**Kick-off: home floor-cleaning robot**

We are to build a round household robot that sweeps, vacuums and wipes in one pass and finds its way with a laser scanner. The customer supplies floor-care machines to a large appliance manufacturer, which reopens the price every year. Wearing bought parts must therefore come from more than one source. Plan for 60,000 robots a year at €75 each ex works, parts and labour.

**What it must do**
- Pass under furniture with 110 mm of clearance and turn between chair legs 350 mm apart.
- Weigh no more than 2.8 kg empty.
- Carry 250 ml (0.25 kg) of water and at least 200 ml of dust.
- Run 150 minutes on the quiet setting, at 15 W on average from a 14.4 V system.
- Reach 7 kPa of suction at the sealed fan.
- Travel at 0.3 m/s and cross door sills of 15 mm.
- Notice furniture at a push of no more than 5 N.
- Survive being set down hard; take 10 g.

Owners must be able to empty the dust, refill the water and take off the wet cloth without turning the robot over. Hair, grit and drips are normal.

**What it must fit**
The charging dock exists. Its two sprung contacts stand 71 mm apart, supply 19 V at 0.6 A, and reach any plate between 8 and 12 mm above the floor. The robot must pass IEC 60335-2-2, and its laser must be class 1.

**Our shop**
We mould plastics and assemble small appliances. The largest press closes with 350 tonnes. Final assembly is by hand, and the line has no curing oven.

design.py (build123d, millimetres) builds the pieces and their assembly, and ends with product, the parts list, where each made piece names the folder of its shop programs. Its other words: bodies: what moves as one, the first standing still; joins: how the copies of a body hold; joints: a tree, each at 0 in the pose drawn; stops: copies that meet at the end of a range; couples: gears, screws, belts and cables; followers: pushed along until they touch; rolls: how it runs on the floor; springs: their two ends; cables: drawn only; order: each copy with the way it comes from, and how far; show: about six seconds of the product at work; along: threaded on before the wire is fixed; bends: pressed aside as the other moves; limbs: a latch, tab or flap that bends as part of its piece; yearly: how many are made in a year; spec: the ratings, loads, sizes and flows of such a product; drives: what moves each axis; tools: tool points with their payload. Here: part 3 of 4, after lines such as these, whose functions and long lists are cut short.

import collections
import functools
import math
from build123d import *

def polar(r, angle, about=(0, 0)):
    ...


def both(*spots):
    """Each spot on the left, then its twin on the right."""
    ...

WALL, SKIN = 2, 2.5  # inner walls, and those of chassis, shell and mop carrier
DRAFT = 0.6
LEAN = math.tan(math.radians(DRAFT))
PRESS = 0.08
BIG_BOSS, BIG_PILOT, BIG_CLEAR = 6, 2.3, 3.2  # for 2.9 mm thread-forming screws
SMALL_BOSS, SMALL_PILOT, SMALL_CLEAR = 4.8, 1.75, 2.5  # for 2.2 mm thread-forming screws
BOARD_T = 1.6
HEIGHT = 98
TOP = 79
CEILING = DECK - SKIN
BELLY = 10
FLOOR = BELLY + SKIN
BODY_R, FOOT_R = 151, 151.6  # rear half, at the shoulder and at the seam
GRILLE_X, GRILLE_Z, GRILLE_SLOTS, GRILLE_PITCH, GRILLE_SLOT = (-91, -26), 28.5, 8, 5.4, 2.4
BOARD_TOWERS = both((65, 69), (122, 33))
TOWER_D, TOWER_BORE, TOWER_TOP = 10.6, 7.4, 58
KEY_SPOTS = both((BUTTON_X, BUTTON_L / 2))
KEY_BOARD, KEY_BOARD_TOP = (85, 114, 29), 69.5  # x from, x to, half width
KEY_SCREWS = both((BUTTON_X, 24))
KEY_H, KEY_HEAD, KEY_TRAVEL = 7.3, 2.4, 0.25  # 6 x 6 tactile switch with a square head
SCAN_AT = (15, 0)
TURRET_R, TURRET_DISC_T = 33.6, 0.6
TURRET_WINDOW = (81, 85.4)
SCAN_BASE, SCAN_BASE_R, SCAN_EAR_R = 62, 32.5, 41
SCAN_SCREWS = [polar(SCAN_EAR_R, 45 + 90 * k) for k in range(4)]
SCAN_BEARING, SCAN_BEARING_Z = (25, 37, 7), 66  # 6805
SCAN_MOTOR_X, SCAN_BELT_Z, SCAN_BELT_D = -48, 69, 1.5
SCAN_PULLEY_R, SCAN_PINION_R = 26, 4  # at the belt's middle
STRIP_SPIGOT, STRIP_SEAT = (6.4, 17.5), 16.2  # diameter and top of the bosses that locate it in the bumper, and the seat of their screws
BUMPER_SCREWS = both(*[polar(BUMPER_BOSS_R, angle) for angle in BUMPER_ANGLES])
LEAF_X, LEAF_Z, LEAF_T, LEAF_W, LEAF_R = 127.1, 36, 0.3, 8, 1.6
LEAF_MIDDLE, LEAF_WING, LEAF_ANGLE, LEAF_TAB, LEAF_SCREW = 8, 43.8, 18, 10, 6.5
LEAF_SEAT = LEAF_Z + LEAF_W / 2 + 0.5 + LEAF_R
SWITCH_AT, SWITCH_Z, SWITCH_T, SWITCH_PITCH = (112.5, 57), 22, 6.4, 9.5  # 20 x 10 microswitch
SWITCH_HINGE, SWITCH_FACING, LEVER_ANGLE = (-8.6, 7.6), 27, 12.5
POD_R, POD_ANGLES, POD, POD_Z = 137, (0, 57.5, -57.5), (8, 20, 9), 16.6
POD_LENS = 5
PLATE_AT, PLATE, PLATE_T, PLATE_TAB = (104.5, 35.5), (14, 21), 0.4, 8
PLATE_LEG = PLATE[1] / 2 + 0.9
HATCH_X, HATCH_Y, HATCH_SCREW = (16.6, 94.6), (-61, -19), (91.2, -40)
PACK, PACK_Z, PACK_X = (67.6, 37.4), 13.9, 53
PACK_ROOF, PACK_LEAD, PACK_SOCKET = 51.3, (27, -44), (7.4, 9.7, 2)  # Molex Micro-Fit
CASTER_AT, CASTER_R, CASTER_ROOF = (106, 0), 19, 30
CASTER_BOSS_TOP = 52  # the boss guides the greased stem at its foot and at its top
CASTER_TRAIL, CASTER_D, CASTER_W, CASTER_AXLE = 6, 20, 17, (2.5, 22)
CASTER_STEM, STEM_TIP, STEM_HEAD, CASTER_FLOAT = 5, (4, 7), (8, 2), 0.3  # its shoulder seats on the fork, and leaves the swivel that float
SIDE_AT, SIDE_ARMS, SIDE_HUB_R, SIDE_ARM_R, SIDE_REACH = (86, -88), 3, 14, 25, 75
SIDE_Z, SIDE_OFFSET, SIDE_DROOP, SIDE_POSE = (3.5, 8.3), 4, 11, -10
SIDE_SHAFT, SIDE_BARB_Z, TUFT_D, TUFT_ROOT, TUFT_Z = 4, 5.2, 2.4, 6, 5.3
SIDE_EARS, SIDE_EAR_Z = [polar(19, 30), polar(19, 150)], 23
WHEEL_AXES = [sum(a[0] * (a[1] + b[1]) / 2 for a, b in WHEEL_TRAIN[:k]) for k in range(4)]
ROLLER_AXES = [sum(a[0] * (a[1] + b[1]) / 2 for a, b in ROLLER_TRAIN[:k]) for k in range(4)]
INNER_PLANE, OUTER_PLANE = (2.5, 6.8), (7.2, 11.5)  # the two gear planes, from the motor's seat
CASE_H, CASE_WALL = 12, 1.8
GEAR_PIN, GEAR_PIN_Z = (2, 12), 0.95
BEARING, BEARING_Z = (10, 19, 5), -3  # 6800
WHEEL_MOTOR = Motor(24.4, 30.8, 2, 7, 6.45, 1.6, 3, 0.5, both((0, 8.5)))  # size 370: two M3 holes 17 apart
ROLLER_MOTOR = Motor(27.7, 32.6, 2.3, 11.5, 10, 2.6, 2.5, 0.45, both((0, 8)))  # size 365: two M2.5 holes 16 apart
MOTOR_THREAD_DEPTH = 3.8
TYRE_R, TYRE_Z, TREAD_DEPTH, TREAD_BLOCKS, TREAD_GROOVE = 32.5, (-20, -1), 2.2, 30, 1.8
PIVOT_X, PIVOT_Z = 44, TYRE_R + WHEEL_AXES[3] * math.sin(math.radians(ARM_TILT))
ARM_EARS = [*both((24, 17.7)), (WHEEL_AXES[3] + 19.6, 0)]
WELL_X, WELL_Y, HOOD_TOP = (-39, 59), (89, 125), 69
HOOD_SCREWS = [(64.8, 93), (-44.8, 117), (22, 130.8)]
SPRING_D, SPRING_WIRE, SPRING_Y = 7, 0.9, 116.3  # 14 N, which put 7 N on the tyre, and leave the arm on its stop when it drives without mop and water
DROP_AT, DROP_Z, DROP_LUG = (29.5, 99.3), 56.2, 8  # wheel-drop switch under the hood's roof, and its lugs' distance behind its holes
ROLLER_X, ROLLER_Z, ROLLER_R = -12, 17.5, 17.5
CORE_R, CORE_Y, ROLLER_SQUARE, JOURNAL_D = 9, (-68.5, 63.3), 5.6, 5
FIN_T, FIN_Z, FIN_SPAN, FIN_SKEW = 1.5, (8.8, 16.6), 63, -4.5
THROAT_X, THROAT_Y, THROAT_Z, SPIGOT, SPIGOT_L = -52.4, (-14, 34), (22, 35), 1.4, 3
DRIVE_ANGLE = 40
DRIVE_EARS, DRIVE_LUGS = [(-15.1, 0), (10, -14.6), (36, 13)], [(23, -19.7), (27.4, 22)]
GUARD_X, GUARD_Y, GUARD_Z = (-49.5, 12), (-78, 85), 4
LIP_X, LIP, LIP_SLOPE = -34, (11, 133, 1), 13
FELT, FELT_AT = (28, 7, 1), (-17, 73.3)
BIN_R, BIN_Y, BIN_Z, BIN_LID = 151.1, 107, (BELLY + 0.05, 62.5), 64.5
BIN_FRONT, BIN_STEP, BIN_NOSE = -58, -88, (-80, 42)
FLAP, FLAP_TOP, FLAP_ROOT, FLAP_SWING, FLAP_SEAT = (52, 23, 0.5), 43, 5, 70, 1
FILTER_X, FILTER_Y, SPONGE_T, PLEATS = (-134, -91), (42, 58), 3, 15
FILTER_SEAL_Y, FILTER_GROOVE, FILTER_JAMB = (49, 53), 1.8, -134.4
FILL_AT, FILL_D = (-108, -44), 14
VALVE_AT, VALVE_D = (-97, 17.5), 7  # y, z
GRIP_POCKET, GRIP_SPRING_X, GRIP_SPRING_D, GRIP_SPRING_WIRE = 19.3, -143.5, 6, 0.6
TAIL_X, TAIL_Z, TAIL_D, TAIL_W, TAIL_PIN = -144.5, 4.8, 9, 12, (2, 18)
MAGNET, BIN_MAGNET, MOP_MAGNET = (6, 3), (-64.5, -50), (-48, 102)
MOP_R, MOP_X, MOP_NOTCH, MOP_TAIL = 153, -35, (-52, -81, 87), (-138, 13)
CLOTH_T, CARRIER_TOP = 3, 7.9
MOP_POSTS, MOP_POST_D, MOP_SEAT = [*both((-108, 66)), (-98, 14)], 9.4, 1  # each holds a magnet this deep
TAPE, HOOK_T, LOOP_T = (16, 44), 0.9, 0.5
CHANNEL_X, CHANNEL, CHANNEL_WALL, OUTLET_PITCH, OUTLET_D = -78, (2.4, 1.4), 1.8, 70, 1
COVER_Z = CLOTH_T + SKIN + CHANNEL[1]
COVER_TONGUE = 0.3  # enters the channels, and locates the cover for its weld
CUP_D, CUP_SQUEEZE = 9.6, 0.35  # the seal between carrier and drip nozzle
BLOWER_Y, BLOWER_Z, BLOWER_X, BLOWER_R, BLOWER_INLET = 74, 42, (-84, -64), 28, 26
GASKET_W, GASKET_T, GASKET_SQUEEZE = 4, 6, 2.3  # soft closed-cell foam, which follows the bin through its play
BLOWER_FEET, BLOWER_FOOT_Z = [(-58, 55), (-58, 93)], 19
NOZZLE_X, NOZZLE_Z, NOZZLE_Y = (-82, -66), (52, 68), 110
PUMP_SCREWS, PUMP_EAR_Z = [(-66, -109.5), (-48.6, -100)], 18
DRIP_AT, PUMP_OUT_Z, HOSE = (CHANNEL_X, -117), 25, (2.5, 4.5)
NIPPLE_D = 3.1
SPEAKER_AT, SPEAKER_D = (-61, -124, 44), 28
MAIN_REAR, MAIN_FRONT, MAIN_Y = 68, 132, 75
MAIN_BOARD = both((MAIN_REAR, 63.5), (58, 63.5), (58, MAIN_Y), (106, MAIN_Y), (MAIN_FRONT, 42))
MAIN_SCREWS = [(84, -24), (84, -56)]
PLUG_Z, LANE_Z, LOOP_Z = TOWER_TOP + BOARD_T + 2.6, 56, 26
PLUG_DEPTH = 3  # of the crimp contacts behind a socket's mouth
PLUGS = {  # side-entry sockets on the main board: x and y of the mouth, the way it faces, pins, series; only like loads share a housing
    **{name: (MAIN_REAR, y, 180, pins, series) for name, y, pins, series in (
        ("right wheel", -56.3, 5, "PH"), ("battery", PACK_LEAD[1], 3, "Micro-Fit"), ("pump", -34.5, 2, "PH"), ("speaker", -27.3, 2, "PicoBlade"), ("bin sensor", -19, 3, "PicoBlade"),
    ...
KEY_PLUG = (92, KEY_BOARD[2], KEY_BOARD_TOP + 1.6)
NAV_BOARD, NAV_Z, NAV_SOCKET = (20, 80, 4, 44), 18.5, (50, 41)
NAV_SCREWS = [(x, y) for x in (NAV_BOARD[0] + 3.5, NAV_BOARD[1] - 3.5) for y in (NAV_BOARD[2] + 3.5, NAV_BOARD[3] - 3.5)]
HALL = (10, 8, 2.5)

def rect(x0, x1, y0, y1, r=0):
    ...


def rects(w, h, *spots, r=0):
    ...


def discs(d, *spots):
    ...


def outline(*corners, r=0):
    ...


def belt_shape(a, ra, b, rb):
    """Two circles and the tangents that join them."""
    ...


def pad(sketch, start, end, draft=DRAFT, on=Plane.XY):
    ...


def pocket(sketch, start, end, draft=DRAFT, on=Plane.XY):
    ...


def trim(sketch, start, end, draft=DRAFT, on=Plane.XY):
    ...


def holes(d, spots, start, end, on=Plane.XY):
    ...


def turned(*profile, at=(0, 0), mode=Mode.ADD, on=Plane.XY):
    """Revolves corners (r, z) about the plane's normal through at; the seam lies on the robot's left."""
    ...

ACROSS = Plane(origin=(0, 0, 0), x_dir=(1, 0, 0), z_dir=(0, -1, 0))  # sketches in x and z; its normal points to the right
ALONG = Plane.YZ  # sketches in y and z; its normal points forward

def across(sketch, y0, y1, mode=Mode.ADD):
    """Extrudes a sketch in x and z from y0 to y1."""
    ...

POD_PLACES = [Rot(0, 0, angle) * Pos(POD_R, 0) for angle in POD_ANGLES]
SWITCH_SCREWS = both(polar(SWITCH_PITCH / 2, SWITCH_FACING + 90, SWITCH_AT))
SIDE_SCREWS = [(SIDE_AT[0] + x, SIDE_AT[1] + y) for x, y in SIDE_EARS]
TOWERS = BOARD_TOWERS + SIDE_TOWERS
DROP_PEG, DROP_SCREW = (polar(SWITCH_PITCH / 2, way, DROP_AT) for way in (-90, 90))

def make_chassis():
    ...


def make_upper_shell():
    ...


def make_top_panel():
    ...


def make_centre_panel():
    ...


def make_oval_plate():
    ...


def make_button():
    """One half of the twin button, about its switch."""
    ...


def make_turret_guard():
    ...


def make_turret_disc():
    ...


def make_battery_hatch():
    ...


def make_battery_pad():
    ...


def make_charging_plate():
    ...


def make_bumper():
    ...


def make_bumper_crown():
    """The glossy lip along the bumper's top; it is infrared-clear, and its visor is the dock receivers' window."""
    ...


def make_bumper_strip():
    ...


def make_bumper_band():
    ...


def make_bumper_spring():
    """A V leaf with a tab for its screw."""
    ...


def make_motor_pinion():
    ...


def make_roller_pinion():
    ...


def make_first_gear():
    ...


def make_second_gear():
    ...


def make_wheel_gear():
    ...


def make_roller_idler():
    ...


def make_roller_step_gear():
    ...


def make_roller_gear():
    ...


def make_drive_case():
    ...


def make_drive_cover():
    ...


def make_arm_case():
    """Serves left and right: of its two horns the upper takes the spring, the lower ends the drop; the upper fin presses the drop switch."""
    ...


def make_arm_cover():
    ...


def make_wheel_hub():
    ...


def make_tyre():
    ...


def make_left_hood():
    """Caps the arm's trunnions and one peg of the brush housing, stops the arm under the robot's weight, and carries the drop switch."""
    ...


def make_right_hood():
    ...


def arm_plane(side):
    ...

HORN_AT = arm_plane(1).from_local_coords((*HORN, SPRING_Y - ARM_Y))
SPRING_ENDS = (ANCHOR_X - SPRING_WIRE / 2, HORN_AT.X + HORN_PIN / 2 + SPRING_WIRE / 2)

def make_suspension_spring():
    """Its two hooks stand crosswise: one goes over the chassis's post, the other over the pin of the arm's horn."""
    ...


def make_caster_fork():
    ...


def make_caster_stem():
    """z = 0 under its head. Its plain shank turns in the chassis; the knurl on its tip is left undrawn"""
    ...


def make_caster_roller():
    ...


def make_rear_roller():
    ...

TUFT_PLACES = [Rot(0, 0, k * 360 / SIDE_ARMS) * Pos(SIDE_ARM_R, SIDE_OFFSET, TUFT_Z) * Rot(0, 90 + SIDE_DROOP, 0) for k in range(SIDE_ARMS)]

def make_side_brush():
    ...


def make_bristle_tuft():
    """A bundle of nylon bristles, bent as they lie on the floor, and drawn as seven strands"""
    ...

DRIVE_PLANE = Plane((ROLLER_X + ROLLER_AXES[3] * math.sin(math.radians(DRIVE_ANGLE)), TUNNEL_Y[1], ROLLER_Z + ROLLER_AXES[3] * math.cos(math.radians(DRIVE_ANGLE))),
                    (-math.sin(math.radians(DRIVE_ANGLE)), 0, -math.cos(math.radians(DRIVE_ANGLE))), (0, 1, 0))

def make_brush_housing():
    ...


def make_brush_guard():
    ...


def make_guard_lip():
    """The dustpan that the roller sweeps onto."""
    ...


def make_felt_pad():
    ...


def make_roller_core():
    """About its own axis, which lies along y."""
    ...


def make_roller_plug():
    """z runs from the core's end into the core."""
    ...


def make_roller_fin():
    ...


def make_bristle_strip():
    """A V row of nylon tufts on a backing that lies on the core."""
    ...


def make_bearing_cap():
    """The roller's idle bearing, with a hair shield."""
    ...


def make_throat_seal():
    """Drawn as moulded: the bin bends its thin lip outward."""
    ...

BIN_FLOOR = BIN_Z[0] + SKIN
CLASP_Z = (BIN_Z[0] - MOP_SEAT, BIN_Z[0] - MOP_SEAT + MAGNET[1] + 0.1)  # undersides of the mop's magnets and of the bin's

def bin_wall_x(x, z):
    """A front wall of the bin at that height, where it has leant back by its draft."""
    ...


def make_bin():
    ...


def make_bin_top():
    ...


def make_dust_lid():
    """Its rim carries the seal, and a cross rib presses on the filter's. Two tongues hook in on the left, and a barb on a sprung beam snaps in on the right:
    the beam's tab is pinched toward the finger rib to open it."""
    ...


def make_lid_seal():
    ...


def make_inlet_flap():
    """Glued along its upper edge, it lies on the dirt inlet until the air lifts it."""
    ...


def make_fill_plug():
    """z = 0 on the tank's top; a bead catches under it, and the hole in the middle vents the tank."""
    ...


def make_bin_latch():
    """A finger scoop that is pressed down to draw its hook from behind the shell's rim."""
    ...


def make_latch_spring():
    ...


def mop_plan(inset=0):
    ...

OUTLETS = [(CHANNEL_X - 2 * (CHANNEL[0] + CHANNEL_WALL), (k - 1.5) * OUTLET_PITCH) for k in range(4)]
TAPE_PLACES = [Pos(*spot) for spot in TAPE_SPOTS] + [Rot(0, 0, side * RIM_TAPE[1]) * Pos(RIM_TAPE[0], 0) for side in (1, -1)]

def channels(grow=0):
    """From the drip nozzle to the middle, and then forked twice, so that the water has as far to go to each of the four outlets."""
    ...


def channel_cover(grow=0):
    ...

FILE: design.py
def make_mop_carrier():
    top = CLOTH_T + SKIN
    with BuildPart() as carrier:
        pad(mop_plan(0.5), CLOTH_T, top, 0)
        pad(mop_plan(0.5), top, CARRIER_TOP, 25)  # the rim's slope leads it in under the bay's floor
        pocket(mop_plan(2.9), top, CARRIER_TOP, 0)
        pad(Sketch() + [rect(-math.sqrt((MOP_R - 2.4) ** 2 - y * y), CHANNEL_X - 4, y - 0.7, y + 0.7) for y in (-80, -40, 40, 80)], top, CARRIER_TOP, 0)
        pad(channel_cover(), top, COVER_Z, 0)
        pocket(channel_cover(0.15), COVER_Z, CARRIER_TOP, 0)
        pocket(channels(), top, COVER_Z, 0)
        pad(discs(MOP_POST_D, *MOP_POSTS), top, BIN_Z[0])
        holes(MAGNET[0] + 0.1, MOP_POSTS, BIN_Z[0], CLASP_Z[0])
        pocket(Sketch() + [place * rects(TAPE[0] + 0.6, TAPE[1] + 0.6, r=1) for place in TAPE_PLACES], CLOTH_T, CLOTH_T + HOOK_T, 0)
        pocket(discs(5.6, *MOP_POSTS), CLOTH_T, CLASP_Z[0] - WALL)
        pad(discs(MAGNET[0] + 3, MOP_MAGNET), top, CARRIER_TOP, 0)
        holes(MAGNET[0] + 0.1, [MOP_MAGNET], CARRIER_TOP, CARRIER_TOP - MAGNET[1])
        holes(OUTLET_D, OUTLETS, CLOTH_T, top)
    return carrier.part


def make_channel_cover():
    """Welded over the carrier's channels."""
    with BuildPart() as cover:
        pad(channel_cover(), COVER_Z, CARRIER_TOP, 0)
        pad(discs(CUP_D + 2.6, DRIP_AT) - discs(CUP_D, DRIP_AT), CARRIER_TOP, CARRIER_TOP + 1.3, 0)
        pad(channels(-0.05), COVER_Z, COVER_Z - COVER_TONGUE, 0)
        holes(CHANNEL[0] - 0.6, [DRIP_AT], COVER_Z - COVER_TONGUE, CARRIER_TOP)
    return cover.part


def make_drip_seal():
    """Its conical lip slides in under the belly, and seals round the drip nozzle."""
    r, top = CUP_D / 2 + 0.15, BELLY + CUP_SQUEEZE - CARRIER_TOP
    with BuildPart() as seal:
        turned((r - 1.8, 0), (r, 0), (r, 1.3), (r - 0.9, 1.3), (r - 2, top), (r - 3, top), (r - 1.8, 0.9))
    return seal.part


def make_mop_cloth():
    """Microfibre. Its pile stands a millimetre higher, and so presses on the floor; it is drawn pressed flat, and without its hem"""
    with BuildPart() as cloth:
        pad(mop_plan(), 0, CLOTH_T, 0)
    return cloth.part


def make_blower_gasket():
    with BuildPart() as gasket:
        pad(discs(BLOWER_INLET + 2 * GASKET_W) - discs(BLOWER_INLET), 0, GASKET_T, 0)
    return gasket.part


def exhaust(grow):
    """The duct's passage from the blower's nozzle to the left grille, or with grow its outside."""
    (x0, x1), (z0, z1) = NOZZLE_X, NOZZLE_Z
    sections = [(NOZZLE_Y - 5, x0 + PRESS * 0.6, x1 - PRESS * 0.6, z0 + PRESS * 0.6, z1 - PRESS * 0.6), (NOZZLE_Y, x0, x1, z0, z1), (146, x0 - 0.6, -44, GRILLE_Z - 10, z1 + 0.6)]
    return Solid.make_loft([(ACROSS.offset(-y) * rect(a - grow, b + grow, c - grow, d + grow)).wire() for y, a, b, c, d in sections], ruled=True)


def make_exhaust_duct():
    with BuildPart() as duct:
        add(exhaust(1.6))
        add(exhaust(0), mode=Mode.SUBTRACT)
        trim(discs(2 * (BODY_R - SKIN - 0.5)), FLOOR, CEILING, 0)
    return duct.part


def make_main_board():
    with BuildPart() as board:
        pad(outline(*MAIN_BOARD[::2], *MAIN_BOARD[::-2], r=1), 0, BOARD_T, 0)
        holes(BIG_CLEAR, BOARD_TOWERS, 0, BOARD_T)
        holes(2.7, MAIN_SCREWS, 0, BOARD_T)
        holes(3, [(MAIN_REAR + 4.6, PACK_LEAD[1])], 0, BOARD_T)  # for the peg of the pack's Micro-Fit socket
    return board.part


KEY_LEGS = [(x + dx, y + dy) for x, y in KEY_SPOTS for dx in (-3.25, 3.25) for dy in (-2.25, 2.25)]


def make_button_board():
    with BuildPart() as board:
        pad(rect(KEY_BOARD[0], KEY_BOARD[1], -KEY_BOARD[2], KEY_BOARD[2]), 0, BOARD_T, 0)
        holes(2.7, KEY_SCREWS, 0, BOARD_T)
        holes(1.1, KEY_LEGS, 0, BOARD_T)
    return board.part

# Bought parts and units


def pan_screw(d, length, head_d, head_h, pointed=True):
    tip = [(0, -length), (0.1 * d, -length), (d / 2, 0.8 * d - length)] if pointed else [(0, -length), (0.38 * d, -length), (d / 2, 0.12 * d - length)]
    with BuildPart() as screw:
        turned(*tip, (d / 2, 0), (head_d / 2, 0), (head_d / 2, 0.55 * head_h), (0.33 * head_d, head_h), (0, head_h))
        pocket(rects(0.52 * head_d, 0.13 * head_d) + rects(0.13 * head_d, 0.52 * head_d), head_h, 0.45 * head_h, 0)
    return screw.part


def dowel(d, length):
    with BuildPart() as pin:
        turned((0, 0), (0.4 * d, 0), (d / 2, 0.1 * d), (d / 2, length - 0.1 * d), (0.4 * d, length), (0, length))
    return pin.part


def bearing_ring(bearing, outer):
    bore, outside, width = bearing
    land = bore + 0.32 * (outside - bore)
    with BuildPart() as ring:
        if outer:
            r, seal, rim = outside / 2, land / 2 + 0.05, outside / 2 - 0.15 * (outside - bore)
            turned((seal, 0.3), (rim, 0.3), (rim, 0), (r, 0), (r, width), (rim, width), (rim, width - 0.3), (seal, width - 0.3))
        else:
            pad(discs(land) - discs(bore), 0, width, 0)
    return ring.part


def tape(thickness):
    with BuildPart() as strip:
        pad(rects(*TAPE, r=1), 0, thickness, 0)
    return strip.part


def make_magnet():
    with BuildPart() as magnet:
        pad(discs(MAGNET[0]), 0, MAGNET[1], 0)
        chamfer(magnet.edges().filter_by(GeomType.CIRCLE), 0.15)
    return magnet.part


def can_motor(motor, encoder):
    """The can's front lies on z = 0; with an encoder, a Hall board and its socket stand on the end cap."""
    d, length, boss = motor.d, motor.length, motor.boss / 2
    with BuildPart() as can:
        turned((0, motor.boss_height), (boss, motor.boss_height), (boss, 0), (d / 2 - 0.8, 0), (d / 2, -0.8), (d / 2, 3 - length), (d / 2 - 0.4, 3 - length), (d / 2 - 0.4, -length), (0, -length))
        if encoder:
            pad(discs(d - 1), -length, -length - 1.2, 0)
            pad(rect(-5, 5, 7.6, 10.4) + rects(2, 3, (8.6, 0)), -length - 1.2, -length - 5.2, 0)
        else:
            pad(rects(2.8, 0.5, (0, 9), (0, -9)), -length, -length - 3, 0)
        holes(motor.shaft + 0.06, [(0, 0)], motor.boss_height, -length - 2)
        holes(motor.thread, motor.holes, 0, -MOTOR_THREAD_DEPTH)
    return can.part


def motor_shaft(motor, encoder):
    length = motor.length
    with BuildPart() as shaft:
        pad(discs(motor.shaft), motor.shaft_length, -length - (4.6 if encoder else 0.5), 0)
        if encoder:
            pad(discs(13), -length - 1.8, -length - 4.2, 0)  # eight-pole magnet disc
    return shaft.part


def make_side_motor():
    """A can motor on a flat spur gearbox, about its output."""
    with BuildPart() as unit:
        pad(discs(26.4), FLOOR + 0.3, 26, 0)
        pad(discs(6.6), FLOOR + 0.3, SIDE_Z[1] + 0.6, 0)
        pad(Sketch() + [belt_shape(spot, 3.3, (0.5 * spot[0], 0.5 * spot[1]), 4.5) for spot in SIDE_EARS], SIDE_EAR_Z, SIDE_EAR_Z + 2.4, 0)
        turned((0, 26), (12.2, 26), (12.2, 44), (11.4, 45), (3, 45), (3, 46.2), (0, 46.2), at=(0, 1))
        pad(rects(0.5, 2.4, (8, 1), (-8, 1)), 45, 48, 0)
        holes(5.1, [(0, 0)], 0, 20)
        holes(BIG_CLEAR, SIDE_EARS, SIDE_EAR_Z, SIDE_EAR_Z + 3)
    return unit.part


def make_side_shaft():
    """Its split square ends in two barbs, ramped both ways."""
    half, tip = SIDE_SHAFT / 2, SIDE_Z[0] + 0.1
    with BuildPart() as shaft:
        pad(discs(5), 19.9, SIDE_Z[1], 0)
        pad(rects(SIDE_SHAFT, SIDE_SHAFT, r=0.5), SIDE_Z[1], tip, 0)
        barb = [(half, SIDE_BARB_Z), (half + 0.5, SIDE_BARB_Z - 0.45), (half, tip)]
        across(outline(*barb, *[(-x, z) for x, z in barb[::-1]]), -1.2, 1.2)
        pocket(rects(1.2, 8), 0, SIDE_Z[1] + 3, 0)
    return shaft.part


GASKET_PLANE = Plane((bin_wall_x(BIN_STEP, BLOWER_Z) - GASKET_SQUEEZE, BLOWER_Y, BLOWER_Z), (0, 1, 0), (1, 0, -LEAN))


def make_blower():
    """Scroll, nozzle, brushless motor and feet, in place."""
    (x0, x1), centre = BLOWER_X, (BLOWER_Y, BLOWER_Z)
    with BuildPart() as blower:
        pad(discs(2 * BLOWER_R, centre), x0, x1, 0, ALONG)
        pad(discs(BLOWER_INLET + 2 * GASKET_W), GASKET_T, GASKET_T + 2, 0, GASKET_PLANE)
        across(rect(*NOZZLE_X, *NOZZLE_Z), BLOWER_Y, NOZZLE_Y)
        pad(discs(27, centre), x1, x1 + 12, 0, ALONG)
        pad(rects(10, 4, (BLOWER_Y, BLOWER_Z + 15)), x1, x1 + 7, 0, ALONG)
        pad(rect(x1 - 1, BLOWER_FEET[0][0] + 4, BLOWER_FEET[0][1] - 4, BLOWER_FEET[1][1] + 4, 2), BLOWER_FOOT_Z, BLOWER_FOOT_Z + 2.4, 0)
        holes(2 * BLOWER_R - 3, [centre], x0 + 1.5, x1 - 1.5, ALONG)
        across(rect(NOZZLE_X[0] + 1.2, NOZZLE_X[1] - 1.2, NOZZLE_Z[0] + 1.2, NOZZLE_Z[1] - 1.2), BLOWER_Y, NOZZLE_Y, Mode.SUBTRACT)
        holes(BLOWER_INLET - 2, [centre], x0 - 2, x0 + 2, ALONG)
        holes(3.06, [centre], x1 - 2, x1 + 10, ALONG)
        holes(BIG_CLEAR, BLOWER_FEET, BLOWER_FOOT_Z, BLOWER_FOOT_Z + 3)
    return blower.part


def make_impeller():
    """Nine backward vanes between a back plate and a shroud; z = 0 at the scroll's inlet face."""
    depth, r = BLOWER_X[1] - BLOWER_X[0], BLOWER_R - 6
    with BuildPart() as impeller:
        turned((0, depth + 9.9), (1.5, depth + 9.9), (1.5, depth - 2.2), (r, depth - 2.2), (r, depth - 3.4), (4, depth - 3.4), (2.5, depth - 8), (0, depth - 8))
        pad(discs(2 * r) - discs(BLOWER_INLET - 2), 2.2, 3.2, 0)
        pad(Sketch() + [outline(polar(12.5, 40 * k), polar(17, 40 * k + 22), polar(r - 0.2, 40 * k + 38), polar(r - 0.2, 40 * k + 42), polar(17, 40 * k + 27), polar(12.5, 40 * k + 6)) for k in range(9)], 3.2, depth - 3.4, 0)
    return impeller.part


def make_pump():
    """A diaphragm pump in place; its inlet nipple enters the tank's valve."""
    (y, z), x0, x1 = VALVE_AT, -84, -73
    with BuildPart() as pump:
        pad(rect(x0, x1, y - 8, y + 8, 1), FLOOR + 0.5, 28.5, 0)
        pad(discs(15.5, (y, 21)) & rect(y - 6, y + 6, 0, 40), x1, -53, 0, ALONG)
        pad(discs(NIPPLE_D, VALVE_AT), x0, BIN_STEP - 7, 0, ALONG)
        pad(discs(NIPPLE_D, VALVE_AT), BIN_STEP - 7, BIN_STEP - 8, 25, ALONG)
        across(discs(NIPPLE_D, (DRIP_AT[0], PUMP_OUT_Z)), y - 13, y)
        for spot, root in zip(PUMP_SCREWS, ((-66, y - 3), (-55, y - 2))):
            pad(belt_shape(spot, 2.8, root, 3), PUMP_EAR_Z, PUMP_EAR_Z + 1.5, 0)
        pad(rects(2, 0.5, (-55, y - 2), (-55, y + 2)), 28, 31, 0)
        holes(1.6, [VALVE_AT], BIN_STEP - 9, DRIP_AT[0] + 0.8, ALONG)
        holes(2.4, [(DRIP_AT[0], y)], z - 1, PUMP_OUT_Z + 1)
        across(discs(1.6, (DRIP_AT[0], PUMP_OUT_Z)), y - 13, y, Mode.SUBTRACT)
        holes(SMALL_CLEAR, PUMP_SCREWS, PUMP_EAR_Z, PUMP_EAR_Z + 2)
    return pump.part


def make_drip_hose():
    (x, y), start = DRIP_AT, VALVE_AT[0] - 8.5
    with BuildPart() as hose:
        with BuildLine() as way:
            FilletPolyline((x, start, PUMP_OUT_Z), (x, y, PUMP_OUT_Z), (x, y, FLOOR + 0.5), radius=6.5)
        sweep(Plane((x, start, PUMP_OUT_Z), z_dir=(0, -1, 0)) * (discs(HOSE[1]) - discs(HOSE[0])), way.line)
    return hose.part


def make_tank_valve():
    """z = 0 on the tank's outer face, pointing out. Its slit is shut until the pump's nipple parts the lips, as drawn."""
    r, bore = VALVE_D / 2, NIPPLE_D / 2 - 0.3
    with BuildPart() as valve:
        turned((bore + 0.8, 1), (r + 1.1, 1), (r + 1.1, 0), (r + 0.25, 0), (r + 0.25, -WALL - 0.1), (r + 0.7, -WALL - 0.2), (r + 0.7, -WALL - 0.7), (bore + 0.9, -7), (bore, -7), (bore, 0))
    return valve.part


def filter_frame(inset=0):
    return rect(FILTER_X[0] + inset, FILTER_X[1] - inset, BIN_FLOOR + inset, BIN_Z[1] - 0.1 - inset)


def make_filter_seal():
    """The filter's foam collar; the bin's floor, wall and jamb and the lid squeeze it by a quarter."""
    low, high, taper = BIN_FLOOR - 0.65, BIN_Z[1] + 0.65, LEAN * (BIN_Z[1] - BIN_FLOOR)
    rear, front = FILTER_JAMB - 0.8, BIN_STEP - WALL - taper + 0.8
    with BuildPart() as seal:
        across(outline((rear, low), (front, low), (front + taper, high), (rear - taper, high)) - filter_frame(FILTER_GROOVE), *FILTER_SEAL_Y)
    return seal.part


def make_filter():
    """Pleated paper in a frame, in place. A finger lifts it by the ledge on its dirty side, which also keeps it from going in turned round."""
    (x0, x1), (y0, y1), top = FILTER_X, FILTER_Y, BIN_Z[1] - 0.1
    folds = [(x0 + 2.4 + k * (x1 - x0 - 4.8) / (2 * PLEATS), y1 - 2.7 if k % 2 else y0 + SPONGE_T + 0.2) for k in range(2 * PLEATS + 1)]
    with BuildPart() as element:
        across(filter_frame() - filter_frame(3), y0, y1)
        across(filter_frame(-1) - filter_frame(FILTER_GROOVE), *FILTER_SEAL_Y, Mode.SUBTRACT)
        pad(outline(*folds, *[(x, y + 2.5) for x, y in folds[::-1]]), BIN_FLOOR + 2, top - 2, 0)
        pad(rects(14, 14, ((x0 + x1) / 2, y0), r=3) & rect(x0, x1, 0, y0), top, top - 2, 0)
    return element.part


def make_filter_sponge():
    """Open-cell sponge with a mesh face: it keeps hair and fluff out of the pleats."""
    with BuildPart() as sponge:
        across(filter_frame(3), FILTER_Y[0], FILTER_Y[0] + SPONGE_T)
    return sponge.part


def make_battery():
    """Four 18650 cells, two on two, with their protection board in a shrink sleeve."""
    length, side = PACK
    with BuildPart() as pack:
        pad(rects(side, side, r=9.3), -length / 2, length / 2, 0, ALONG)
        holes(8, [polar(side / 2 + 3.2, 90 * k) for k in range(0, 4, 2)], -length / 2, length / 2, ALONG)
        pocket(rects(*PACK_SOCKET[:2], (PACK_LEAD[0] - PACK_X, PACK_LEAD[1] - sum(HATCH_Y) / 2)), side / 2, side / 2 - PACK_SOCKET[2], 0)
    return pack.part


def make_speaker():
    with BuildPart() as speaker:
        r = SPEAKER_D / 2
        turned((0, -0.6), (4, -1.2), (r - 2, -0.4), (r - 2, 0), (r, 0), (r, -1.4), (11, -3.2), (6.75, -3.2), (6.75, -5), (0, -5))
        pad(rects(2.4, 2.4, (2, 9), (-2, 9)), -3.2, -3.8, 0)
    return speaker.part


def make_floor_sensor():
    """An infrared lamp and a phototransistor in one clear pod."""
    with BuildPart() as pod:
        pad(rects(*POD[:2], r=1), 0, POD[2], 0)
        for y in (POD_LENS, -POD_LENS):
            turned((0, 0), (2.2, 0), (2, -0.7), (1.2, -1.3), (0, -1.5), at=(0, y))
    return pod.part


def make_hall_sensor():
    with BuildPart() as sensor:
        pad(rects(*HALL[:2]), 0, 1, 0)
        pad(rects(3, 4, (-2.5, 0)) + rects(2.5, 6, (3, 0)), 1, HALL[2], 0)
    return sensor.part


def make_navigation_module():
    x0, x1, y0, y1 = NAV_BOARD
    with BuildPart() as module:
        pad(rect(*NAV_BOARD, 2), 0, BOARD_T, 0)
        pad(rects(14, 14, (x0 + 22, y0 + 20)) + rects(8, 13, (x0 + 9, y0 + 20)), BOARD_T, BOARD_T + 1.3, 0)  # processor and memory
        pad(rects(13, 16, (x0 + 42, y0 + 17)), BOARD_T, BOARD_T + 2.4, 0)  # Wi-Fi radio under its shield
        pad(rects(12, 4.5, NAV_SOCKET), BOARD_T, BOARD_T + 6, 0)
        holes(2.7, NAV_SCREWS, 0, BOARD_T)
    return module.part


def make_bump_switch():
    with BuildPart() as case:
        pad(rect(-9.9, 9.9, -2.9, 7.3, 0.4), 0, SWITCH_T, 0)
        pad(rects(0.5, 6.6, (-8, -6), (0.8, -6), (8, -6)), 1.6, SWITCH_T - 1.6, 0)
        holes(2.35, [(-SWITCH_PITCH / 2, 0), (SWITCH_PITCH / 2, 0)], 0, SWITCH_T)
        holes(1.3, [SWITCH_HINGE], 1.3, SWITCH_T - 1.3)
    return case.part


def make_bump_lever():
    with BuildPart() as lever:
        pad(Pos(*SWITCH_HINGE) * Rot(0, 0, LEVER_ANGLE) * (discs(1.2) + rect(0, 16, -0.15, 0.15)), 1.4, SWITCH_T - 1.4, 0)
    return lever.part


def make_key_switch():
    with BuildPart() as switch:
        pad(rects(6, 6), 0, 3.5, 0)
        pad(rects(0.6, 0.7, *[(x, y) for x in (-3.25, 3.25) for y in (-2.25, 2.25)]), 1.5, -3.5, 0)
        holes(3.6, [(0, 0)], 3.5, 2.2)
    return switch.part


def make_key_plunger():
    with BuildPart() as plunger:
        pad(discs(3.5), 2.2 + KEY_TRAVEL, 4.3, 0)
        pad(rects(KEY_HEAD, KEY_HEAD), 4.3, KEY_H, 0)
    return plunger.part


def make_scanner_base():
    """Carries the bearing, the power coil and the angle sensor; its board lies underneath."""
    motor, top = (SCAN_MOTOR_X, 0), SCAN_BASE + WALL
    with BuildPart() as base:
        pad(belt_shape((0, 0), SCAN_BASE_R, motor, 14) + [belt_shape(spot, 4.2, (0.7 * spot[0], 0.7 * spot[1]), 6) for spot in SCAN_SCREWS], SCAN_BASE, top, 0)
        pad(discs(28), top, SCAN_BEARING_Z, 0)
        pad(discs(SCAN_BEARING[0]), SCAN_BEARING_Z, SCAN_BEARING_Z + SCAN_BEARING[2], 0)
        holes(19, [(0, 0)], top, TOP)
        pad(rects(36, 36, r=4), SCAN_BASE, SCAN_BASE - 2, 0)
        pad(rects(8, 4, (12, -12)), SCAN_BASE - 2, SCAN_BASE - 5, 0)
        holes(6.2, [motor], SCAN_BASE, top)
        holes(BIG_CLEAR, SCAN_SCREWS, SCAN_BASE, top)
    return base.part


def pulley(r, low, high):
    """Corners of a pulley's rim with a V groove whose belt runs at radius r."""
    reach = SCAN_BELT_D / 2 * math.sqrt(2)
    return [(r + 0.4, low), (r + 0.4, SCAN_BELT_Z - reach - 0.4), (r - reach, SCAN_BELT_Z), (r + 0.4, SCAN_BELT_Z + reach + 0.4), (r + 0.4, high)]


def make_scanner_head():
    """The turning hood with the laser and the line sensor."""
    r, seat, eye = SCAN_BEARING[1] / 2, SCAN_BEARING_Z + SCAN_BEARING[2], sum(TURRET_WINDOW) / 2
    with BuildPart() as head:
        turned((r, SCAN_BEARING_Z), *pulley(SCAN_PULLEY_R, SCAN_BEARING_Z, seat + 1), (29, seat + 3), (28.5, 92), (27, 93.5), (0, 93.5), (0, 92), (27, 91.5), (27, seat + 4),
               (r - 1.5, seat + 2), (r - 1.5, seat), (r, seat))
        pad(rect(8, 26, -15, 15) & discs(55), eye - 4.5, 92, 0)
        holes(4, [(9, eye), (-9, eye)], 30, 23, ALONG)
    return head.part


def make_scanner_motor():
    with BuildPart() as motor:
        turned((0, 1.2), (3, 1.2), (3, 0), (11.6, 0), (12.2, -0.6), (12.2, -12.3), (0, -12.3))
        pad(rects(2, 0.4, (9, 3), (9, -3)), -12.3, -14.6, 0)
        holes(2.06, [(0, 0)], 2, -10)
    return motor.part


def make_scanner_pulley():
    with BuildPart() as wheel:
        low = SCAN_BELT_Z - 2.5
        turned((0, SCAN_BASE - 9.9), (1, SCAN_BASE - 9.9), (1, low), *pulley(SCAN_PINION_R, low, low + 5), (0, low + 5))
    return wheel.part


def make_scanner_belt():
    with BuildPart() as belt:
        way = (Pos(0, 0, SCAN_BELT_Z) * belt_shape((0, 0), SCAN_PULLEY_R, (SCAN_MOTOR_X, 0), SCAN_PINION_R)).wire()
        sweep(Plane(way @ 0, z_dir=way % 0) * discs(SCAN_BELT_D), way)
    return belt.part


# Where the copies stand

SIDES = (1, -1)
ARMS = [arm_plane(side).location for side in SIDES]
WHEELS = [arm * Pos(WHEEL_AXES[3], 0, 0) for arm in ARMS]
DRIVE = DRIVE_PLANE.location
ROLLER = Pos(ROLLER_X, 0, ROLLER_Z) * Rot(0, DRIVE_ANGLE, 0)
FINS = [ROLLER * Rot(0, turn, 0) * Location(Plane((FIN_SKEW, side * 0.05, FIN_Z[0]), (-2 * FIN_SKEW, side * FIN_SPAN, 0), (side * FIN_SPAN, 2 * FIN_SKEW, 0))) * Pos(0.7, 0, 0) for turn in (0, 180) for side in SIDES]
SCANNER = Pos(*SCAN_AT)
CASTER = Pos(*CASTER_AT)
SIDE_BRUSH = Pos(*SIDE_AT) * Rot(0, 0, SIDE_POSE)
SWITCHES, DROP_SWITCHES = ([Location(Plane((x, side * y, z + SWITCH_T * (side > 0)), (*polar(1, side * (90 + facing)), 0), (0, 0, -side))) for side in SIDES]
                           for (x, y), z, facing in ((SWITCH_AT, SWITCH_Z, SWITCH_FACING), (DROP_AT, DROP_Z, 0)))
INLET = Location(Plane((bin_wall_x(BIN_FRONT - WALL - FLAP_SEAT, FLAP_TOP), sum(THROAT_Y) / 2, FLAP_TOP), (0, -1, 0), (-1, 0, LEAN)))
LEAF = Location(Plane((LEAF_X, 0, LEAF_Z), (0, 0, 1), (1, 0, 0)))
FORWARD, LEFTWARD, UNDER = Location(ALONG), Rot(-90, 0, 0), Rot(180, 0, 0)
SPEAKER = Pos(*SPEAKER_AT) * Rot(90 + DRAFT, 0, 0)
BIN_SENSOR = Pos(BIN_FRONT + 3 - LEAN * 48, BIN_MAGNET[1], BELLY + 48) * Rot(0, -DRAFT, 0) * FORWARD


def above(spots, z):
    return [Pos(x, y, z) for x, y in spots]


def below(spots, z):
    return [Pos(x, y, z) * UNDER for x, y in spots]


def on_each(places, locals_):
    return [place * local for place in places for local in locals_]


SCREWS = {
    "Long screw": {
        "shell": below(TOWERS, TOWER_TOP - WALL),
        "scanner": on_each([SCANNER], below(SCAN_SCREWS, SCAN_BASE)),
    },
    "Screw": {
        "hood": above(both(*HOOD_SCREWS), PIVOT_Z + WALL),
        "wheel": on_each(WHEELS, below([(0, 0)], TYRE_Z[0] + 3)),
        "blower": above(BLOWER_FEET, BLOWER_FOOT_Z + 2.4),
        "side motor": above(SIDE_SCREWS, SIDE_EAR_Z + 2.4),
        "leaf": above([(LEAF_X - LEAF_SCREW, 0)], LEAF_SEAT + LEAF_T),
    },
    "Small screw": {
        "arm": on_each(ARMS, above(ARM_EARS, CASE_H + 1)),
        "drive cover": on_each([DRIVE], above(DRIVE_EARS, CASE_H + WALL)),
        "drive": on_each([DRIVE], above(DRIVE_LUGS, WALL)),
        "strip": below(BUMPER_SCREWS, STRIP_SEAT),
    },
    "Short screw": {
        "main board": above(MAIN_SCREWS, TOWER_TOP + BOARD_T),
        "button board": below(KEY_SCREWS, KEY_BOARD_TOP - BOARD_T),
        "navigation": above(NAV_SCREWS, NAV_Z + BOARD_T),
        "pump": above(PUMP_SCREWS, PUMP_EAR_Z + 1.5),
        "hatch": below([HATCH_SCREW], FLOOR + 0.1),
    },
    "Switch screw": {
        "bump switch": above(SWITCH_SCREWS, SWITCH_Z + SWITCH_T),
        "drop switch": below(both(DROP_SCREW), DROP_Z),
    },
}


def screw_places(kind):
    return [place for places in SCREWS[kind].values() for place in places]


def screws(use):
    """The names of the screws that serve one use."""
    kind = next(kind for kind in SCREWS if use in SCREWS[kind])
    uses = [name for name, places in SCREWS[kind].items() for _ in places]
    return [f"{kind}-{k + 1}" for k, name in enumerate(uses) if name == use]


if __name__ == "__main__":
    pinion, gear_pin, first_gear, second_gear, wheel_gear = make_motor_pinion(), dowel(*GEAR_PIN), make_first_gear(), make_second_gear(), make_wheel_gear()
    arm_case, arm_cover, hub, tyre, spring = make_arm_case(), make_arm_cover(), make_wheel_hub(), make_tyre(), make_suspension_spring()
    wheel_motor, wheel_shaft, outer_ring, inner_ring = can_motor(WHEEL_MOTOR, True), motor_shaft(WHEEL_MOTOR, True), bearing_ring(BEARING, True), bearing_ring(BEARING, False)
    button, key_switch, key_plunger, bump_switch, bump_lever = make_button(), make_key_switch(), make_key_plunger(), make_bump_switch(), make_bump_lever()
    plate, pod, fin, bristles, tuft, felt = make_charging_plate(), make_floor_sensor(), make_roller_fin(), make_bristle_strip(), make_bristle_tuft(), make_felt_pad()
    hall, magnet, hook_tape, loop_tape = make_hall_sensor(), make_magnet(), tape(HOOK_T), tape(LOOP_T)
    screw, small_screw, short_screw, switch_screw = pan_screw(2.9, 9.5, 5.5, 2.4), pan_screw(2.2, 9.5, 4.2, 1.8), pan_screw(2.2, 6.5, 4.2, 1.8), pan_screw(2.2, 13, 4.2, 1.8)
    long_screw, motor_screw, roller_screw = pan_screw(2.9, 13, 5.5, 2.4), pan_screw(3, 5, 5.6, 2.4, False), pan_screw(2.5, 5, 5, 2.1, False)
    bearing_places = [wheel * Pos(0, 0, BEARING_Z) for wheel in WHEELS + [DRIVE * Pos(ROLLER_AXES[3], 0, 0)]]
    assembly = Compound(children=[
        Location() * make_chassis(),  # Chassis-1
        Location() * make_upper_shell(),  # Upper shell-1
        Location() * make_top_panel(),  # Top panel-1
        Location() * make_centre_panel(),  # Centre panel-1
        Location() * make_oval_plate(),  # Oval plate-1
        SCANNER * make_turret_guard(),  # Turret guard-1
        SCANNER * Pos(0, 0, HEIGHT - TURRET_DISC_T) * make_turret_disc(),  # Turret disc-1
        *[Pos(x, y) * Rot(0, 0, 0 if y > 0 else 180) * button for x, y in KEY_SPOTS],  # Button
        *[place * key_switch for place in above(KEY_SPOTS, KEY_BOARD_TOP)],  # Key switch
        *[place * key_plunger for place in above(KEY_SPOTS, KEY_BOARD_TOP)],  # Key plunger
        Pos(0, 0, KEY_BOARD_TOP - BOARD_T) * make_button_board(),  # Button board-1
        Pos(0, 0, TOWER_TOP) * make_main_board(),  # Main board-1
        Pos(0, 0, NAV_Z) * make_navigation_module(),  # Navigation module-1
        SCANNER * make_scanner_base(),  # Scanner base-1
        SCANNER * make_scanner_head(),  # Scanner head-1
        SCANNER * Pos(0, 0, SCAN_BEARING_Z) * bearing_ring(SCAN_BEARING, False),  # Scanner inner ring-1
        SCANNER * Pos(0, 0, SCAN_BEARING_Z) * bearing_ring(SCAN_BEARING, True),  # Scanner outer ring-1
        SCANNER * Pos(SCAN_MOTOR_X, 0, SCAN_BASE) * make_scanner_motor(),  # Scanner motor-1
        SCANNER * Pos(SCAN_MOTOR_X, 0, 0) * make_scanner_pulley(),  # Scanner pulley-1
        SCANNER * make_scanner_belt(),  # Scanner belt-1
        Location() * make_bumper(),  # Bumper-1
        Location() * make_bumper_crown(),  # Bumper crown-1
        Location() * make_bumper_strip(),  # Bumper strip-1
        Location() * make_bumper_band(),  # Bumper band-1
        LEAF * make_bumper_spring(),  # Bumper spring-1
        *[place * bump_switch for place in SWITCHES],  # Bump switch
        *[place * bump_lever for place in SWITCHES],  # Bump lever
        *[place * Pos(0, 0, POD_Z) * pod for place in POD_PLACES],  # Floor sensor
        *[place * plate for place in above(both(PLATE_AT), BELLY - PLATE_T)],  # Charging plate
        Pos(PACK_X, sum(HATCH_Y) / 2, PACK_Z + PACK[1] / 2) * make_battery(),  # Battery-1
        Pos(PACK_X, sum(HATCH_Y) / 2, FLOOR) * make_battery_pad(),  # Battery pad-1
        Location() * make_battery_hatch(),  # Battery hatch-1
        *[arm * arm_case for arm in ARMS],  # Arm case
        *[arm * arm_cover for arm in ARMS],  # Arm cover
        *[arm * wheel_motor for arm in ARMS],  # Wheel motor
        *[arm * wheel_shaft for arm in ARMS],  # Wheel motor shaft
        *[arm * Pos(0, 0, INNER_PLANE[0]) * pinion for arm in ARMS],  # Motor pinion
        *[arm * Pos(WHEEL_AXES[1], 0, 0) * first_gear for arm in ARMS],  # First gear
        *[arm * Pos(WHEEL_AXES[2], 0, 0) * second_gear for arm in ARMS],  # Second gear
        *[wheel * wheel_gear for wheel in WHEELS],  # Wheel gear
        *[case * Pos(x, 0, GEAR_PIN_Z) * gear_pin for case, axes in zip(ARMS + [DRIVE], (WHEEL_AXES, WHEEL_AXES, ROLLER_AXES)) for x in axes[1:3]],  # Gear pin
        *[place * outer_ring for place in bearing_places],  # Outer ring
        *[place * inner_ring for place in bearing_places],  # Inner ring
        *[wheel * hub for wheel in WHEELS],  # Wheel hub
        *[wheel * tyre for wheel in WHEELS],  # Tyre
        *[Pos(SPRING_ENDS[0], side * SPRING_Y, HORN_AT.Z) * FORWARD * spring for side in SIDES],  # Suspension spring
        Location() * make_left_hood(),  # Left hood-1
        Location() * make_right_hood(),  # Right hood-1
        *[place * bump_switch for place in DROP_SWITCHES],  # Drop switch
        *[place * bump_lever for place in DROP_SWITCHES],  # Drop lever
        CASTER * make_caster_fork(),  # Caster fork-1
        CASTER * Pos(0, 0, CASTER_BOSS_TOP + CASTER_FLOAT) * make_caster_stem(),  # Caster stem-1
        CASTER * Pos(-CASTER_TRAIL, 0, CASTER_D / 2) * LEFTWARD * make_caster_roller(),  # Caster roller-1
        CASTER * Pos(-CASTER_TRAIL, -CASTER_AXLE[1] / 2, CASTER_D / 2) * LEFTWARD * dowel(*CASTER_AXLE),  # Caster axle-1
        Pos(*SIDE_AT) * make_side_motor(),  # Side motor-1
        SIDE_BRUSH * make_side_shaft(),  # Side motor shaft-1
        SIDE_BRUSH * make_side_brush(),  # Side brush-1
        *[SIDE_BRUSH * place * tuft for place in TUFT_PLACES],  # Bristle tuft
        Location() * make_brush_housing(),  # Brush housing-1
        Location() * make_throat_seal(),  # Throat seal-1
        Location() * make_brush_guard(),  # Brush guard-1
        Pos(LIP_X, 0, GUARD_Z) * Rot(0, LIP_SLOPE, 0) * make_guard_lip(),  # Guard lip-1
        *[place * felt for place in above(both(FELT_AT), GUARD_Z - FELT[2])],  # Felt pad
        DRIVE * make_drive_case(),  # Drive case-1
        DRIVE * make_drive_cover(),  # Drive cover-1
        DRIVE * can_motor(ROLLER_MOTOR, False),  # Roller motor-1
        DRIVE * motor_shaft(ROLLER_MOTOR, False),  # Roller motor shaft-1
        DRIVE * Pos(0, 0, OUTER_PLANE[0]) * make_roller_pinion(),  # Roller pinion-1
        DRIVE * Pos(ROLLER_AXES[1], 0, 0) * make_roller_idler(),  # Roller idler-1
        DRIVE * Pos(ROLLER_AXES[2], 0, 0) * make_roller_step_gear(),  # Roller step gear-1
        DRIVE * Pos(ROLLER_AXES[3], 0, 0) * make_roller_gear(),  # Roller gear-1
        ROLLER * make_roller_core(),  # Roller core-1
        ROLLER * Pos(0, CORE_Y[0], 0) * LEFTWARD * make_roller_plug(),  # Roller plug-1
        *[place * fin for place in FINS],  # Roller fin
        *[ROLLER * Rot(0, turn, 0) * bristles for turn in (0, 180)],  # Bristle strip
        Location() * make_bearing_cap(),  # Bearing cap-1
        Location() * make_blower(),  # Blower-1
        Pos(BLOWER_X[0], BLOWER_Y, BLOWER_Z) * FORWARD * make_impeller(),  # Impeller-1
        GASKET_PLANE.location * make_blower_gasket(),  # Blower gasket-1
        Location() * make_exhaust_duct(),  # Exhaust duct-1
        Location() * make_pump(),  # Pump-1
        Location() * make_drip_hose(),  # Drip hose-1
        SPEAKER * make_speaker(),  # Speaker-1
        BIN_SENSOR * hall,  # Hall sensor-1
        Pos(*MOP_MAGNET, FLOOR) * hall,  # Hall sensor-2
        Location() * make_bin(),  # Bin-1
        Location() * make_bin_top(),  # Bin top-1
        Location() * make_dust_lid(),  # Dust lid-1
        Location() * make_lid_seal(),  # Lid seal-1
        Location() * make_filter(),  # Filter-1
        Location() * make_filter_seal(),  # Filter seal-1
        Location() * make_filter_sponge(),  # Filter sponge-1
        INLET * make_inlet_flap(),  # Inlet flap-1
        Pos(*FILL_AT, BIN_LID) * make_fill_plug(),  # Fill plug-1
        Pos(bin_wall_x(BIN_STEP, VALVE_AT[1]), *VALVE_AT) * FORWARD * make_tank_valve(),  # Tank valve-1
        Location() * make_bin_latch(),  # Bin latch-1

        Pos(GRIP_SPRING_X, 0, BIN_FLOOR) * make_latch_spring(),  # Latch spring-1
        Pos(TAIL_X, 0, TAIL_Z) * LEFTWARD * make_rear_roller(),  # Rear roller-1
        Pos(TAIL_X, -TAIL_PIN[1] / 2, TAIL_Z) * LEFTWARD * dowel(*TAIL_PIN),  # Rear axle-1
        Location() * make_mop_carrier(),  # Mop carrier-1
        Location() * make_channel_cover(),  # Channel cover-1
        Pos(*DRIP_AT, CARRIER_TOP) * make_drip_seal(),  # Drip seal-1
        Location() * make_mop_cloth(),  # Mop cloth-1
        *[Pos(0, 0, CLOTH_T) * place * hook_tape for place in TAPE_PLACES],  # Hook tape
        *[Pos(0, 0, CLOTH_T) * place * UNDER * loop_tape for place in TAPE_PLACES],  # Loop tape
        Pos(*BIN_MAGNET, BIN_LID - 0.6) * magnet,  # Magnet-1
        Pos(*MOP_MAGNET, CARRIER_TOP - MAGNET[1]) * magnet,  # Magnet-2
        Pos(*MOP_POSTS[0], CLASP_Z[1]) * magnet,  # Magnet-3
        Pos(*MOP_POSTS[1], CLASP_Z[1]) * magnet,  # Magnet-4
        Pos(*MOP_POSTS[2], CLASP_Z[1]) * magnet,  # Magnet-5
        Pos(*MOP_POSTS[0], CLASP_Z[0]) * magnet,  # Magnet-6
        Pos(*MOP_POSTS[1], CLASP_Z[0]) * magnet,  # Magnet-7
        Pos(*MOP_POSTS[2], CLASP_Z[0]) * magnet,  # Magnet-8
        *[place * long_screw for place in screw_places("Long screw")],  # Long screw
        *[place * screw for place in screw_places("Screw")],  # Screw
        *[place * small_screw for place in screw_places("Small screw")],  # Small screw
        *[place * short_screw for place in screw_places("Short screw")],  # Short screw
        *[place * switch_screw for place in screw_places("Switch screw")],  # Switch screw
        *[place * motor_screw for place in on_each(ARMS, above(WHEEL_MOTOR.holes, WALL))],  # Motor screw
        *[place * roller_screw for place in on_each([DRIVE], above(ROLLER_MOTOR.holes, WALL))],  # Roller screw
    ])


# Cables

WIRE_COLOURS = ("red", "black", "yellow", "white", "blue", "green")
POWER_WIRE, MOTOR_WIRE, SIGNAL_WIRE = 1.6, 1.2, 0.9  # over the insulation of 22, 26 and 28 AWG


def plug_mouth(name, out=0):
    """The middle of a socket's mouth on the main board, or a point that far in front of it."""
    x, y, facing = PLUGS[name][:3]
    return (*polar(out, facing, (x, y)), PLUG_Z)


def rounded_way(corners, radius):
    """Points and directions along straight runs that are joined by bends of that radius, or as wide as the runs allow."""
    points = [Vector(corner) for corner in corners]
    runs = [b - a for a, b in zip(points, points[1:])]
    rooms = [run.length * (0.9 if k in (0, len(runs) - 1) else 0.48) for k, run in enumerate(runs)]
    runs = [run.normalized() for run in runs]
    way = [(points[0], runs[0])]
    for k, corner in enumerate(points[1:-1]):
        cut = min(radius * math.tan(math.radians(runs[k].get_angle(runs[k + 1]) / 2)), *rooms[k:k + 2])
        way += [(corner - runs[k] * cut, runs[k]), (corner + runs[k + 1] * cut, runs[k + 1])]
    return way + [(points[-1], runs[-1])]


def wire(d, colour, way, body="frame"):
    """Its last run lies on that body."""
    return {"d": d, "finish": f"{colour} plastic", "through": [[body if k >= len(way) - 2 else "frame", tuple(at), tuple(run)] for k, (at, run) in enumerate(way)]}


def harness(plug, d, *corners, out=12, body="frame"):
    """One wire for each pin, side by side in a flat band."""
    way, pins = rounded_way([plug_mouth(plug, -PLUG_DEPTH), plug_mouth(plug, out), *corners], 8 * d), PLUGS[plug][3]
    sideways = [way[0][1].cross(Vector(0, 0, 1))]
    for (_, before), (_, after) in zip(way, way[1:]):
        sideways.append(sideways[-1] - (before + after) * (sideways[-1].dot(after) / (1 + before.dot(after))))
    return [wire(d, colour, [(at + side * (k - (pins - 1) / 2) * (d + 0.1), run) for (at, run), side in zip(way, sideways)], body) for k, colour in enumerate(WIRE_COLOURS[:pins])]


def twin(plug, d, corners, terminals, last_run, out=12, body="frame"):
    """A red and a black wire side by side, which part for their two terminals."""
    middle = [Vector(corner) for corner in (plug_mouth(plug, -PLUG_DEPTH), plug_mouth(plug, out), *corners)]
    return [wire(d, colour, rounded_way([*[at + Vector(side, side, 0) * 0.6 * d for at in middle], Vector(end) - Vector(last_run), end], 5 * d), body)
            for colour, side, end in zip(WIRE_COLOURS, SIDES, terminals)]


def spot(place, *local):
    return (place * Pos(*local)).position


MOTOR_SOCKET = (0, 9, -WHEEL_MOTOR.length - 5.2)
DOCK_LOOP = [plug_mouth("dock", -PLUG_DEPTH), plug_mouth("dock", 9), (*plug_mouth("dock", 9)[:2], 46), (PLUGS["dock"][0], 62, 46)]
PLATE_LUG = PLATE_AT[1] - PLATE_LEG + 2
CABLES = [
    # Its loop lets the lead follow the pack out of the hatch, to be unplugged there
    *harness("battery", POWER_WIRE, *[(x, PACK_LEAD[1], z) for x, z in ((42, 69), (-2, 69), (-2, 57), (PACK_LEAD[0], 57), (PACK_LEAD[0], PACK_Z + PACK[1] - PACK_SOCKET[2]))]),
    *harness("left wheel", MOTOR_WIRE, spot(ARMS[0], *MOTOR_SOCKET) - Vector(0, 19, 0), spot(ARMS[0], *MOTOR_SOCKET), body="left arm"),
    *harness("right wheel", MOTOR_WIRE, (30, -66, PLUG_Z), (26, -65.5, 30), spot(ARMS[1], *MOTOR_SOCKET) + Vector(0, 8.5, 0), spot(ARMS[1], *MOTOR_SOCKET), out=14, body="right arm"),
    *twin("roller", POWER_WIRE, [(44, 24, 46)], [spot(DRIVE, 0, y, -ROLLER_MOTOR.length - 3) for y in (9, -9)], (0, 9, 0), out=10, body="brush housing"),
    *twin("side brush", MOTOR_WIRE, [], [(SIDE_AT[0] + x, SIDE_AT[1] + 1, 48) for x in (8, -8)], (0, 0, -7), out=7),
    *harness("blower", MOTOR_WIRE, (44, 10, LANE_Z), (-10, 10, LANE_Z), (-30, 34, LANE_Z), (-36, BLOWER_Y, BLOWER_Z + 15), (BLOWER_X[1] + 7, BLOWER_Y, BLOWER_Z + 15)),
    *twin("pump", MOTOR_WIRE, [(46, -34.5, LANE_Z), (-44, -34.5, 52), (-45, -84, 48)], [(-55, VALVE_AT[0] + y, 31) for y in (2, -2)], (0, 0, -12)),
    *twin("speaker", SIGNAL_WIRE, [(46, -24, LANE_Z), (-48, -24, 52), (-49, -88, 52)], [spot(SPEAKER, x, 9, -3.8) for x in (2, -2)], (0, -12, 0)),
    # The scanner's leads hang in loops, so that they are plugged in while the shell is held up
    *harness("scanner", SIGNAL_WIRE, (56, PLUGS["scanner"][1], LOOP_Z), (42, -12, LOOP_Z), (42, -12, SCAN_BASE - 3.6), (SCAN_AT[0] + 16, -12, SCAN_BASE - 3.6)),
    *twin("scanner motor", SIGNAL_WIRE, [(56, 0, LOOP_Z), (42, 0, LOOP_Z), (42, 0, 52)], [(SCAN_AT[0] + SCAN_MOTOR_X + 10, y, SCAN_BASE - 13.5) for y in (3, -3)], (-14, 0, 0)),
    *harness("navigation", SIGNAL_WIRE, (*NAV_SOCKET, NAV_Z + BOARD_T + 6), out=PLUGS["navigation"][0] - NAV_SOCKET[0]),
    *harness("keys", SIGNAL_WIRE, (*plug_mouth("keys", 7)[:2], KEY_PLUG[2]), (KEY_PLUG[0], 46, KEY_PLUG[2]), KEY_PLUG, out=7),
    *harness("bin sensor", SIGNAL_WIRE, (44, -18, LANE_Z), (-10, -18, LANE_Z), (-36, BIN_MAGNET[1] + 3, BELLY + 48), spot(BIN_SENSOR, 3, 0, HALL[2])),
    *harness("mop sensor", SIGNAL_WIRE, (44, 16, LANE_Z), (-8, 16, LANE_Z), (-24, 34, 51), (-45, 80, 49), (MOP_MAGNET[0] + 3, MOP_MAGNET[1], 49), (MOP_MAGNET[0] + 3, MOP_MAGNET[1], FLOOR + HALL[2])),
    *harness("front floor sensor", SIGNAL_WIRE, (POD_R + 2.5, 0, POD_Z + POD[2]), out=POD_R + 2.5 - MAIN_FRONT),
    *[core for hand, place in zip(("left", "right"), POD_PLACES[1:])
      for core in harness(f"{hand} floor sensor", SIGNAL_WIRE, spot(place, 0, 0, PLUG_Z), spot(place, 0, 0, POD_Z + POD[2]), out=16)],
    *[core for hand, side, switch in zip(("left", "right"), SIDES, SWITCHES)
      for core in twin(f"{hand} bump switch", SIGNAL_WIRE, [(101, side * 82, 49), (99, side * 50, 49)], [spot(switch, x, -9.3, SWITCH_T / 2) for x in (0.8, -8)[::side]],
                       (*polar(6.7, side * SWITCH_FACING), 0), out=7)],
    *[core for hand, side, switch in zip(("left", "right"), SIDES, DROP_SWITCHES)
      for core in twin(f"{hand} drop switch", SIGNAL_WIRE, [(*plug_mouth(f"{hand} drop switch", 7)[:2], HOOD_TOP + 2), (45, side * 94, HOOD_TOP + 2)],
                       [spot(switch, x, -DROP_LUG, SWITCH_T / 2) for x in (0.8, -8)[::side]], (0, 0, DROP_Z + SWITCH_T / 2 - HOOD_TOP - 2), out=7)],
    *[wire(MOTOR_WIRE, colour, rounded_way([*[Vector(at) + Vector(side, 0, 0) for at in DOCK_LOOP], (PLATE_AT[0], side * PLATE_LUG, 46), (PLATE_AT[0], side * PLATE_LUG, FLOOR + PLATE_T)], 6))
      for colour, side in zip(WIRE_COLOURS, SIDES)],
]
# The product

X, Y, Z, BACK, RIGHT, DOWN = (1, 0, 0), (0, 1, 0), (0, 0, 1), (-1, 0, 0), (0, -1, 0), (0, 0, -1)
BLACK, SHELL, GREY, GOLD, SMOKE, WHITE = "#1b1b1d plastic", "#272221 plastic", "#4d4a4e plastic", "#b98a52 paint", "#2a2724 translucent plastic", "white plastic"
HANDS = [("left", 1, 1), ("right", -1, 2)]
LEVER_SWITCH = "long-stroke lever microswitch 20 x 10 x 6.4, 0.5 N, operating position 10.0 +-0.4, pressed home at 7.7"


def made(material, finish, *names, **more):
    return {name: {"folder": name.lower().replace(" ", "_"), "material": material, "finish": finish, **more} for name in names}


def unit(name, **parts):
    """The parts of one bought unit: material, finish and grams of each."""
    return {part.replace("_", " "): dict(zip(("material", "finish", "grams", "threads"), facts), bought=name) for part, facts in parts.items()}


def copies(name, *numbers):
    return [f"{name}-{k}" for k in numbers]


def put(names, way=None, travel=40, **more):
    return {"put": [names] if isinstance(names, str) else list(names), **({"from": way, "travel": travel} if way else {}), **more}


def heading(place, way):
    return (place * Pos(*way)).position - place.position


def group(name, *steps):
    return {"group": name, "steps": list(steps)}


def hinge(name, on, at, axis, **more):
    return {"name": name, "type": "hinge", "on": on, "moves": name, "at": at, "axis": axis, **more}


def slide(name, on, at, axis, travel, **more):
    return {**hinge(name, on, at, axis, range=[0, travel], **more), "type": "slide"}


def train(joints, stages, meshes):
    """Couples from the output back to the motor."""
    return [{"follows": joints[k], "drive": joints[k + 1], "ratio": -stages[k][1][1] / stages[k][0][1], "between": meshes[k:k + 2]} for k in (2, 1, 0)]
